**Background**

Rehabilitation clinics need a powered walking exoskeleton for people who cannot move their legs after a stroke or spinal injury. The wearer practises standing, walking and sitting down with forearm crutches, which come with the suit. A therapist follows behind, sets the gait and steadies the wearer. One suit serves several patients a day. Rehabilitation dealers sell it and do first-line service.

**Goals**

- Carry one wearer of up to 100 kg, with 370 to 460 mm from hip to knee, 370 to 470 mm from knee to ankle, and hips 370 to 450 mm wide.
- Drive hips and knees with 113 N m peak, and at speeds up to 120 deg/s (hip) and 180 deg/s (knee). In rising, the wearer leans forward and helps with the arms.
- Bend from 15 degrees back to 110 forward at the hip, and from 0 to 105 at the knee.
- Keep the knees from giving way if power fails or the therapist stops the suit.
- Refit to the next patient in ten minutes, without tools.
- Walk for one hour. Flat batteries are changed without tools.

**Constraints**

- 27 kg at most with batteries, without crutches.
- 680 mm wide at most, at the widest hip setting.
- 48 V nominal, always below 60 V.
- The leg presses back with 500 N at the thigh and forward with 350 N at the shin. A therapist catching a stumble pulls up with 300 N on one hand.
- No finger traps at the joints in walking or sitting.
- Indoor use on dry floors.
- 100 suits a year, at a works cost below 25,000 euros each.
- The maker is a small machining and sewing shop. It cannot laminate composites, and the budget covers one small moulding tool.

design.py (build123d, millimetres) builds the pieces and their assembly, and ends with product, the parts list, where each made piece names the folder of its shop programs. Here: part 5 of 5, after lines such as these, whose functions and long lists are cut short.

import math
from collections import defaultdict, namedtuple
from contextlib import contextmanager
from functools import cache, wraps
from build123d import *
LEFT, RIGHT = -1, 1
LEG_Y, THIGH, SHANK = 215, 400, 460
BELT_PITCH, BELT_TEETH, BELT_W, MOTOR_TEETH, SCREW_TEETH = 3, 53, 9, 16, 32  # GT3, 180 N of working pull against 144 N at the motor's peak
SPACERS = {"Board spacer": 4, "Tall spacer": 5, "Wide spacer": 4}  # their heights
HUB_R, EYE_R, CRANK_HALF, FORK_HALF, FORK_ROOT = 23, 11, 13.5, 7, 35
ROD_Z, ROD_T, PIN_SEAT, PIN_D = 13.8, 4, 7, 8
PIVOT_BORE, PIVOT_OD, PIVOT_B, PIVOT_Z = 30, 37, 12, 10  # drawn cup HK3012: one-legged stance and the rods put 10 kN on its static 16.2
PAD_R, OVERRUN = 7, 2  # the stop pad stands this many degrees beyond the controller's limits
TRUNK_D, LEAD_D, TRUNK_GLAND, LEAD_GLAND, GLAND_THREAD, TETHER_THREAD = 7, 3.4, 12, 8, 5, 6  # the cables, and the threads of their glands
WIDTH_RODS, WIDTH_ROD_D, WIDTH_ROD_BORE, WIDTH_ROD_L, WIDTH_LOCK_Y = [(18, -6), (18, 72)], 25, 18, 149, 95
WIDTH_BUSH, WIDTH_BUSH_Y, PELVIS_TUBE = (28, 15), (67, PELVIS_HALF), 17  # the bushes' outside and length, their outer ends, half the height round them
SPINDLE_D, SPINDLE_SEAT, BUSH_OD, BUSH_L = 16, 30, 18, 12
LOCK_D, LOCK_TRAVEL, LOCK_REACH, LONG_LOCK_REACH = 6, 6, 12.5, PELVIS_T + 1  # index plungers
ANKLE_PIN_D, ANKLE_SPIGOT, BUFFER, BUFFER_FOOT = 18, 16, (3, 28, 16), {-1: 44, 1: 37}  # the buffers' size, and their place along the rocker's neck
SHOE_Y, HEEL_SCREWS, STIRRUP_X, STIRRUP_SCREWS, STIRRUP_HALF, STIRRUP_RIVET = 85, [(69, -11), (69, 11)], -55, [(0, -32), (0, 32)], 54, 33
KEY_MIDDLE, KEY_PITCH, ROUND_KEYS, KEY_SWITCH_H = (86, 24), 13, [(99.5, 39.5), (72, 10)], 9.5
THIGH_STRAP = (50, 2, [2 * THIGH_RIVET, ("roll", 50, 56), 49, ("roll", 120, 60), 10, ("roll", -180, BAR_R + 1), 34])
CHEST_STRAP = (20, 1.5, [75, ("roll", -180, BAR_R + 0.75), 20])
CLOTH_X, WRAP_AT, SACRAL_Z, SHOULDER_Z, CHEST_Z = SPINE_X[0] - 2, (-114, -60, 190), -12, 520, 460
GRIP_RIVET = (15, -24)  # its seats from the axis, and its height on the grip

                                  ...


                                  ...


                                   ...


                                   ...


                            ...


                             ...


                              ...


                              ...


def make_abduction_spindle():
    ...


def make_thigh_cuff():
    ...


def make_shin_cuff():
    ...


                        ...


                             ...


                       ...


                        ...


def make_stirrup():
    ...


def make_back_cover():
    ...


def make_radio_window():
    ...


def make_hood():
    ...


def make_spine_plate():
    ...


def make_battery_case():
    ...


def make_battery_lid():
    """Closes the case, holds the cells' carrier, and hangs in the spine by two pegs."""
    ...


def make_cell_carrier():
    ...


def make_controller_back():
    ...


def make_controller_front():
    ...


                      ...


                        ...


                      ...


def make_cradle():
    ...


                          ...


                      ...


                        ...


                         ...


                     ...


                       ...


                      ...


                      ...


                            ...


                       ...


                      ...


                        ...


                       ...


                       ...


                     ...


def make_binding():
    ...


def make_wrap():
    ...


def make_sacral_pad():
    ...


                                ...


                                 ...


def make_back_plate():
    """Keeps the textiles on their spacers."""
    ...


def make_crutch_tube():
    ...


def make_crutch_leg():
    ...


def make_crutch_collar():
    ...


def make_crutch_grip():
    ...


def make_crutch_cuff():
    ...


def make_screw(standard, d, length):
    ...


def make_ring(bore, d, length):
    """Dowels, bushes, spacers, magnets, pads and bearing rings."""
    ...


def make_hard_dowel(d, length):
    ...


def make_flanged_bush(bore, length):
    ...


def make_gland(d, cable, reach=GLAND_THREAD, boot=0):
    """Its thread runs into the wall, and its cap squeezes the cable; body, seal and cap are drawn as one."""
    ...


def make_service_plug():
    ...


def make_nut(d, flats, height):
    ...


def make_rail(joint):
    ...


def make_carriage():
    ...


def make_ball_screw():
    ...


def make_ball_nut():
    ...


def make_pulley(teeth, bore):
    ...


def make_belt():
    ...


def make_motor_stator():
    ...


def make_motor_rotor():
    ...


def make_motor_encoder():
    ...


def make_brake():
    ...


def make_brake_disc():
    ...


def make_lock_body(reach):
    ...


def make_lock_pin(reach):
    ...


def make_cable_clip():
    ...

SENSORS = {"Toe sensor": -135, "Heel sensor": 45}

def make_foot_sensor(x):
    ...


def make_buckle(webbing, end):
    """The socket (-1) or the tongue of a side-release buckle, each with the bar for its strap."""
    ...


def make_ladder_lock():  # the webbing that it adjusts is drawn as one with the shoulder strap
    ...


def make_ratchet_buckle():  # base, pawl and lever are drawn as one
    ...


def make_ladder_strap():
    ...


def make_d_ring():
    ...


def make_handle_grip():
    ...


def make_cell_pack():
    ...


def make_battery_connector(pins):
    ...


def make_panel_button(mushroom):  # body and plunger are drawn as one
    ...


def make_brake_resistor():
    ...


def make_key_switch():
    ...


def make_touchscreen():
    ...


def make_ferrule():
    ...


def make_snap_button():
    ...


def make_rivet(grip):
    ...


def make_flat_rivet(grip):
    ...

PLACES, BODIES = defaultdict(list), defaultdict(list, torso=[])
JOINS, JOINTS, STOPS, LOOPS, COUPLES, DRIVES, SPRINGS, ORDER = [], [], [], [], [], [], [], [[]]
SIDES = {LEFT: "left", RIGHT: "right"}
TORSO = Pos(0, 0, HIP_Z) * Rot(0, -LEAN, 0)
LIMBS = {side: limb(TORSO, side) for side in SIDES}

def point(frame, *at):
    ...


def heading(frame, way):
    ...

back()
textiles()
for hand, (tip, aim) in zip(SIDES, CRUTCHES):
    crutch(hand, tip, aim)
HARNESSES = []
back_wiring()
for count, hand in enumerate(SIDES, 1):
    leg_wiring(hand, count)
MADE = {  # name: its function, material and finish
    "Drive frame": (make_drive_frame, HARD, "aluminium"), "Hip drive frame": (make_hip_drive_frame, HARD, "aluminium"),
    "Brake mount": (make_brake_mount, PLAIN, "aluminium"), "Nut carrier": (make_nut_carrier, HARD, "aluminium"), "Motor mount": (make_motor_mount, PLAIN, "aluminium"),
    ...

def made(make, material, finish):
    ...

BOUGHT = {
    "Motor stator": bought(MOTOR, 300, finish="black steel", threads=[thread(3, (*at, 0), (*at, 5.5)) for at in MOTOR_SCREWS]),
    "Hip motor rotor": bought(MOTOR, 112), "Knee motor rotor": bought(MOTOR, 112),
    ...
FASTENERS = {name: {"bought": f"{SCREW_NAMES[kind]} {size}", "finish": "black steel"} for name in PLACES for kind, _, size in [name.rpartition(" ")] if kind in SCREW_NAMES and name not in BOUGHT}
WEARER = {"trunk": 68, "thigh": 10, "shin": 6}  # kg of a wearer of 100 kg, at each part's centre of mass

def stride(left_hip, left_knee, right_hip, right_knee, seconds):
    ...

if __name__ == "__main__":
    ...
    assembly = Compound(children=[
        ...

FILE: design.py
        *[at * make_ankle_plate() for at in PLACES["Ankle plate"]],  # Ankle plate
        *[at * make_stirrup() for at in PLACES["Stirrup"]],  # Stirrup
        *[at * make_binding() for at in PLACES["Binding"]],  # Binding
        *[at * make_left_tread() for at in PLACES["Left tread"]],  # Left tread
        *[at * make_thigh_cuff() for at in PLACES["Thigh cuff"]],  # Thigh cuff
        *[at * make_thigh_strap() for at in PLACES["Thigh strap"]],  # Thigh strap
        *[at * make_buckle_strap() for at in PLACES["Buckle strap"]],  # Buckle strap
        *[at * make_shin_cuff() for at in PLACES["Shin cuff"]],  # Shin cuff
        *[at * make_shin_pad() for at in PLACES["Shin pad"]],  # Shin pad
        *[at * make_calf_strap() for at in PLACES["Calf strap"]],  # Calf strap
        *[at * make_cuff_tape() for at in PLACES["Cuff tape"]],  # Cuff tape
        *[at * make_strap_tab() for at in PLACES["Strap tab"]],  # Strap tab
        *[at * make_abduction_spindle() for at in PLACES["Abduction spindle"]],  # Abduction spindle
        *[at * make_right_width_block() for at in PLACES["Right width block"]],  # Right width block
        *[at * make_right_inner_hip_shell() for at in PLACES["Right inner hip shell"]],  # Right inner hip shell
        *[at * make_right_outer_hip_shell() for at in PLACES["Right outer hip shell"]],  # Right outer hip shell
        *[at * make_right_hip_panel() for at in PLACES["Right hip panel"]],  # Right hip panel
        *[at * make_right_inner_knee_shell() for at in PLACES["Right inner knee shell"]],  # Right inner knee shell
        *[at * make_right_outer_knee_shell() for at in PLACES["Right outer knee shell"]],  # Right outer knee shell
        *[at * make_right_knee_panel() for at in PLACES["Right knee panel"]],  # Right knee panel
        *[at * make_right_cable_guide() for at in PLACES["Right cable guide"]],  # Right cable guide
        *[at * make_right_foot_plate() for at in PLACES["Right foot plate"]],  # Right foot plate
        *[at * make_right_tread() for at in PLACES["Right tread"]],  # Right tread
        *[at * make_spine_plate() for at in PLACES["Spine plate"]],  # Spine plate
        *[at * make_hood() for at in PLACES["Hood"]],  # Hood
        *[at * make_back_cover() for at in PLACES["Back cover"]],  # Back cover
        *[at * make_radio_window() for at in PLACES["Radio window"]],  # Radio window
        *[at * make_cradle() for at in PLACES["Cradle"]],  # Cradle
        *[at * make_controller_back() for at in PLACES["Controller back"]],  # Controller back
        *[at * make_key_board() for at in PLACES["Key board"]],  # Key board
        *[at * make_arrow_key() for at in PLACES["Side key"]],  # Side key
        *[at * make_arrow_key() for at in PLACES["Arrow key"]],  # Arrow key
        *[at * make_confirm_key() for at in PLACES["Confirm key"]],  # Confirm key
        *[at * make_round_key() for at in PLACES["Pause key"]],  # Pause key
        *[at * make_round_key() for at in PLACES["Return key"]],  # Return key
        *[at * make_controller_front() for at in PLACES["Controller front"]],  # Controller front
        *[at * make_battery_lid() for at in PLACES["Battery lid"]],  # Battery lid
        *[at * make_cell_carrier() for at in PLACES["Cell carrier"]],  # Cell carrier
        *[at * make_battery_board() for at in PLACES["Battery board"]],  # Battery board
        *[at * make_battery_case() for at in PLACES["Battery case"]],  # Battery case
        *[at * make_sacral_pad() for at in PLACES["Sacral pad"]],  # Sacral pad
        *[at * make_wrap() for at in PLACES["Wrap"]],  # Wrap
        *[at * make_left_shoulder_strap() for at in PLACES["Left shoulder strap"]],  # Left shoulder strap
        *[at * make_right_shoulder_strap() for at in PLACES["Right shoulder strap"]],  # Right shoulder strap
        *[at * make_back_plate() for at in PLACES["Back plate"]],  # Back plate
        *[at * make_back_pad() for at in PLACES["Back pad"]],  # Back pad
        *[at * make_chest_strap() for at in PLACES["Chest strap"]],  # Chest strap
        *[at * make_pull_strap() for at in PLACES["Pull strap"]],  # Pull strap
        *[at * make_wrap_strap() for at in PLACES["Wrap strap"]],  # Wrap strap
        *[at * make_long_wrap_strap() for at in PLACES["Long wrap strap"]],  # Long wrap strap
        *[at * make_wrap_tape() for at in PLACES["Wrap tape"]],  # Wrap tape
        *[at * make_crutch_tube() for at in PLACES["Crutch tube"]],  # Crutch tube
        *[at * make_crutch_grip() for at in PLACES["Crutch grip"]],  # Crutch grip
        *[at * make_crutch_cuff() for at in PLACES["Crutch cuff"]],  # Crutch cuff
        *[at * make_cuff_strap() for at in PLACES["Cuff strap"]],  # Cuff strap
        *[at * make_crutch_collar() for at in PLACES["Crutch collar"]],  # Crutch collar
        *[at * make_crutch_leg() for at in PLACES["Crutch leg"]],  # Crutch leg
        *[at * make_ring(3.2, 6, SPACERS["Tall spacer"]) for at in PLACES["Tall spacer"]],  # Tall spacer
        *[at * make_brake_resistor() for at in PLACES["Brake resistor"]],  # Brake resistor
        *[at * make_battery_connector(True) for at in PLACES["Battery socket"]],  # Battery socket
        *[at * make_gland(TRUNK_GLAND, TRUNK_D) for at in PLACES["Trunk gland"]],  # Trunk gland
        *[at * make_gland(LEAD_GLAND, LEAD_D) for at in PLACES["Lead gland"]],  # Lead gland
        *[at * make_gland(LEAD_GLAND, LEAD_D, TETHER_THREAD, 18) for at in PLACES["Tether gland"]],  # Tether gland
        *[at * make_nut(LEAD_GLAND, 11, 3) for at in PLACES["Gland nut"]],  # Gland nut
        *[at * make_service_plug() for at in PLACES["Service plug"]],  # Service plug
        *[at * make_ring(WIDTH_ROD_D + 0.02, *WIDTH_BUSH) for at in PLACES["Width bush"]],  # Width bush
        *[at * make_ring(3.2, 6, SPACERS["Board spacer"]) for at in PLACES["Board spacer"]],  # Board spacer
        *[at * make_handle_grip() for at in PLACES["Handle grip"]],  # Handle grip
        *[at * make_flanged_bush(SPINDLE_D, BUSH_L - 1) for at in PLACES["Spindle bush"]],  # Spindle bush
        *[at * make_lock_body(LOCK_REACH) for at in PLACES["Lock body"]],  # Lock body
        *[at * make_lock_pin(LOCK_REACH) for at in PLACES["Lock pin"]],  # Lock pin
        *[at * make_rail("hip") for at in PLACES["Hip rail"]],  # Hip rail
        *[at * make_carriage() for at in PLACES["Carriage"]],  # Carriage
        *[at * make_ball_screw() for at in PLACES["Ball screw"]],  # Ball screw
        *[at * make_ball_nut() for at in PLACES["Ball nut"]],  # Ball nut
        *[at * make_ring(15.2, 26, 8) for at in PLACES["Screw bearing outer ring"]],  # Screw bearing outer ring
        *[at * make_ring(10, 15.1, 8) for at in PLACES["Screw bearing inner ring"]],  # Screw bearing inner ring
        *[at * make_nut(10, 16, 5) for at in PLACES["Lock nut"]],  # Lock nut
        *[at * make_pulley(SCREW_TEETH, 8) for at in PLACES["Screw pulley"]],  # Screw pulley
        *[at * make_motor_stator() for at in PLACES["Motor stator"]],  # Motor stator
        *[at * make_motor_rotor() for at in PLACES["Hip motor rotor"]],  # Hip motor rotor
        *[at * make_motor_encoder() for at in PLACES["Motor encoder"]],  # Motor encoder
        *[at * make_pulley(MOTOR_TEETH, 6) for at in PLACES["Motor pulley"]],  # Motor pulley
        *[at * make_belt() for at in PLACES["Belt"]],  # Belt
        *[at * make_ring(0, 6, 3) for at in PLACES["Encoder magnet"]],  # Encoder magnet
        *[at * make_ring(PIVOT_BORE + 0.01, PIVOT_OD, PIVOT_B) for at in PLACES["Pivot bearing outer ring"]],  # Pivot bearing outer ring
        *[at * make_ring(PIN_D + 0.02, 10, ROD_T) for at in PLACES["Rod bush"]],  # Rod bush
        *[at * make_ring(9.7, 2 * PAD_R, 2 * CRANK_HALF) for at in PLACES["Stop pad"]],  # Stop pad
        *[at * make_rail("knee") for at in PLACES["Knee rail"]],  # Knee rail
        *[at * make_motor_rotor() for at in PLACES["Knee motor rotor"]],  # Knee motor rotor
        *[at * make_brake() for at in PLACES["Knee brake"]],  # Knee brake
        *[at * make_brake_disc() for at in PLACES["Knee brake disc"]],  # Knee brake disc
        *[at * make_ring(4.3, 8, SPACERS["Wide spacer"]) for at in PLACES["Wide spacer"]],  # Wide spacer
        *[at * make_cable_clip() for at in PLACES["Cable clip"]],  # Cable clip
        *[at * make_flanged_bush(ANKLE_PIN_D, BUSH_L - 1) for at in PLACES["Ankle bush"]],  # Ankle bush
        *[at * make_screw("ISO4026", 3, 4) for at in PLACES["Plug lock"]],  # Plug lock
        *[at * make_foot_sensor(SENSORS["Toe sensor"]) for at in PLACES["Toe sensor"]],  # Toe sensor
        *[at * make_foot_sensor(SENSORS["Heel sensor"]) for at in PLACES["Heel sensor"]],  # Heel sensor
        *[at * make_ladder_strap() for at in PLACES["Ladder strap"]],  # Ladder strap
        *[at * make_ratchet_buckle() for at in PLACES["Ratchet buckle"]],  # Ratchet buckle
        *[at * make_rivet(4.5) for at in PLACES["Rivet"]],  # Rivet
        *[at * make_rivet(9) for at in PLACES["Stirrup rivet"]],  # Stirrup rivet
        *[at * make_flat_rivet(8) for at in PLACES["Buckle rivet"]],  # Buckle rivet
        *[at * make_flat_rivet(7) for at in PLACES["Strap rivet"]],  # Strap rivet
        *[at * make_buckle(THIGH_STRAP[0], -1) for at in PLACES["Thigh buckle"]],  # Thigh buckle
        *[at * make_buckle(THIGH_STRAP[0], 1) for at in PLACES["Thigh buckle tongue"]],  # Thigh buckle tongue
        *[at * make_lock_body(LONG_LOCK_REACH) for at in PLACES["Long lock body"]],  # Long lock body
        *[at * make_lock_pin(LONG_LOCK_REACH) for at in PLACES["Long lock pin"]],  # Long lock pin
        *[at * make_panel_button(True) for at in PLACES["Stop button"]],  # Stop button
        *[at * make_nut(16, 19, 3) for at in PLACES["Panel nut"]],  # Panel nut
        *[at * make_panel_button(False) for at in PLACES["Power button"]],  # Power button
        *[at * make_panel_button(False) for at in PLACES["Step button"]],  # Step button
        *[at * make_ring(0, 6, 3) for at in PLACES["Magnet"]],  # Magnet
        *[at * make_key_switch() for at in PLACES["Key switch"]],  # Key switch
        *[at * make_ring(0, 3.5, KEY_SWITCH_H - 1.8) for at in PLACES["Key plunger"]],  # Key plunger
        *[at * make_touchscreen() for at in PLACES["Touchscreen"]],  # Touchscreen
        *[at * make_cell_pack() for at in PLACES["Cell pack"]],  # Cell pack
        *[at * make_battery_connector(False) for at in PLACES["Battery plug"]],  # Battery plug
        *[at * make_nut(3, 5.5, 2.4) for at in PLACES["Board nut"]],  # Board nut
        *[at * make_buckle(CHEST_STRAP[0], -1) for at in PLACES["Chest buckle"]],  # Chest buckle
        *[at * make_buckle(CHEST_STRAP[0], 1) for at in PLACES["Chest buckle tongue"]],  # Chest buckle tongue
        *[at * make_ladder_lock() for at in PLACES["Ladder lock"]],  # Ladder lock
        *[at * make_d_ring() for at in PLACES["D ring"]],  # D ring
        *[at * make_rivet(2 * GRIP_RIVET[0]) for at in PLACES["Long rivet"]],  # Long rivet
        *[at * make_snap_button() for at in PLACES["Snap button"]],  # Snap button
        *[at * make_ferrule() for at in PLACES["Ferrule"]],  # Ferrule
        *[at * make_screw("ISO7380", 3, 10) for at in PLACES["Button screw M3x10"]],  # Button screw M3x10
        *[at * make_screw("ISO7380", 3, 12) for at in PLACES["Button screw M3x12"]],  # Button screw M3x12
        *[at * make_screw("ISO7380", 3, 4) for at in PLACES["Button screw M3x4"]],  # Button screw M3x4
        *[at * make_screw("ISO7380", 3, 6) for at in PLACES["Button screw M3x6"]],  # Button screw M3x6
        *[at * make_screw("ISO7380", 3, 8) for at in PLACES["Button screw M3x8"]],  # Button screw M3x8
        *[at * make_screw("ISO7380", 4, 10) for at in PLACES["Button screw M4x10"]],  # Button screw M4x10
        *[at * make_screw("ISO7380", 4, 12) for at in PLACES["Button screw M4x12"]],  # Button screw M4x12
        *[at * make_screw("ISO7380", 5, 12) for at in PLACES["Button screw M5x12"]],  # Button screw M5x12
        *[at * make_screw("ISO7380", 6, 16) for at in PLACES["Button screw M6x16"]],  # Button screw M6x16
        *[at * make_screw("ISO7380", 8, 25) for at in PLACES["Button screw M8x25"]],  # Button screw M8x25
        *[at * make_screw("ISO4762", 2.5, 40) for at in PLACES["Cap screw M2.5x40"]],  # Cap screw M2.5x40
        *[at * make_screw("ISO4762", 3, 10) for at in PLACES["Cap screw M3x10"]],  # Cap screw M3x10
        *[at * make_screw("ISO4762", 3, 25) for at in PLACES["Cap screw M3x25"]],  # Cap screw M3x25
        *[at * make_screw("ISO4762", 3, 30) for at in PLACES["Cap screw M3x30"]],  # Cap screw M3x30
        *[at * make_screw("ISO4762", 6, 16) for at in PLACES["Cap screw M6x16"]],  # Cap screw M6x16
        *[at * make_screw("ISO4762", 6, 25) for at in PLACES["Cap screw M6x25"]],  # Cap screw M6x25
        *[at * make_screw("ISO4762", 6, 40) for at in PLACES["Cap screw M6x40"]],  # Cap screw M6x40
        *[at * make_screw("ISO10642", 4, 10) for at in PLACES["Countersunk screw M4x10"]],  # Countersunk screw M4x10
        *[at * make_screw("ISO10642", 4, 16) for at in PLACES["Countersunk screw M4x16"]],  # Countersunk screw M4x16
        *[at * make_screw("ISO10642", 5, 12) for at in PLACES["Countersunk screw M5x12"]],  # Countersunk screw M5x12
        *[at * make_screw("ISO10642", 5, 16) for at in PLACES["Countersunk screw M5x16"]],  # Countersunk screw M5x16
        *[at * make_ring(0, 12, 20) for at in PLACES["Dowel 12x20"]],  # Dowel 12x20
        *[at * make_ring(0, 4, 12) for at in PLACES["Dowel 4x12"]],  # Dowel 4x12
        *[at * make_ring(0, 4, 16) for at in PLACES["Dowel 4x16"]],  # Dowel 4x16
        *[at * make_ring(0, 4, 6) for at in PLACES["Dowel 4x6"]],  # Dowel 4x6
        *[at * make_ring(0, 4, 8) for at in PLACES["Dowel 4x8"]],  # Dowel 4x8
        *[at * make_ring(0, 5, 16) for at in PLACES["Dowel 5x16"]],  # Dowel 5x16
        *[at * make_ring(0, 5, 45) for at in PLACES["Dowel 5x45"]],  # Dowel 5x45
        *[at * make_hard_dowel(6, 16) for at in PLACES["Dowel 6x16"]],  # Dowel 6x16
        *[at * make_ring(0, 6, 26) for at in PLACES["Dowel 6x26"]],  # Dowel 6x26
        *[at * make_ring(0, 6, 36) for at in PLACES["Dowel 6x36"]],  # Dowel 6x36
        *[at * make_hard_dowel(12, 50) for at in PLACES["Dowel 12x50"]],  # Dowel 12x50
        *[at * make_screw("ISO4026", 3, 4) for at in PLACES["Set screw M3x4"]],  # Set screw M3x4
        *[at * make_screw("TAPPING", 2.2, 6.5) for at in PLACES["Tapping screw 2.2x6.5"]],  # Tapping screw 2.2x6.5
        *[at * make_screw("TAPPING", 2.2, 9.5) for at in PLACES["Tapping screw 2.2x9.5"]],  # Tapping screw 2.2x9.5
        *[at * make_screw("TAPPING", 3.5, 16) for at in PLACES["Tapping screw 3.5x16"]],  # Tapping screw 3.5x16
    ])

    product = {
        "name": "EksoNR gait-training exoskeleton",
        "yearly": 100,
        "pieces": {**{name: made(*entry) for name, entry in MADE.items()}, **BOUGHT, **FASTENERS},
        "bodies": dict(BODIES), "joins": JOINS, "joints": JOINTS, "stops": STOPS, "loops": LOOPS, "couples": COUPLES, "springs": SPRINGS,
        "drives": DRIVES, "harnesses": HARNESSES, "order": ORDER[0],
        "tolerances": {"together": [["Thigh strut", "Index plate"], ["Ankle frame", "Ankle plate"], ["Ankle frame", "Ankle board plate"]]},  # their dowel holes are reamed through both
        "tools": [{"on": "Back plate-1", "at": point(TORSO, 0, 0, WRAP_AT[2]), "payload_kg": WEARER["trunk"]},
                  *({"on": f"{part.title()} cuff-{k}", "at": point(LIMBS[side][part == "shin"], 0, -side * SHOE_Y, -drop), "payload_kg": WEARER[part]}
                    for k, side in enumerate(SIDES, 1) for part, drop in (("thigh", 0.43 * THIGH), ("shin", 0.6 * SHANK)))],
        "balances": True,  # it walks, but it is the wearer who keeps the balance, with the crutches
        "stands": False, "beside": BODIES["torso"][BODIES["torso"].index("Crutch tube-1"):],
        "show": [stride(12, 58, 8, 6, 0.9), stride(32, 45, -6, 3, 0.6), stride(31, 15, -16, 2, 0.6), stride(8, 6, 12, 58, 0.9), stride(-6, 3, 32, 45, 0.6), stride(-16, 2, 31, 15, 0.6),
                 stride(80, 90, 80, 90, 1.6), stride(-16, 2, 31, 15, 1.4)],
        "spec": {"grams": 27000 + 2 * 550,
                 "volts": 48, "run_hours": 1,
                 "loads": [*({"joint": entry["joint"], "newton_metres": entry["peak"]} for entry in DRIVES[:2]),  # raising the wearer from a chair; the right side mirrors the left
                           {"on": "Thigh cuff-1", "newtons": 500, "way": heading(LIMBS[LEFT][0], "+X")}, {"on": "Shin cuff-1", "newtons": 350, "way": heading(LIMBS[LEFT][1], "-X")},
                           {"on": "Handle-1", "newtons": 300, "way": [0, 0, 1]}]},  # the therapist catches a stumble
    }
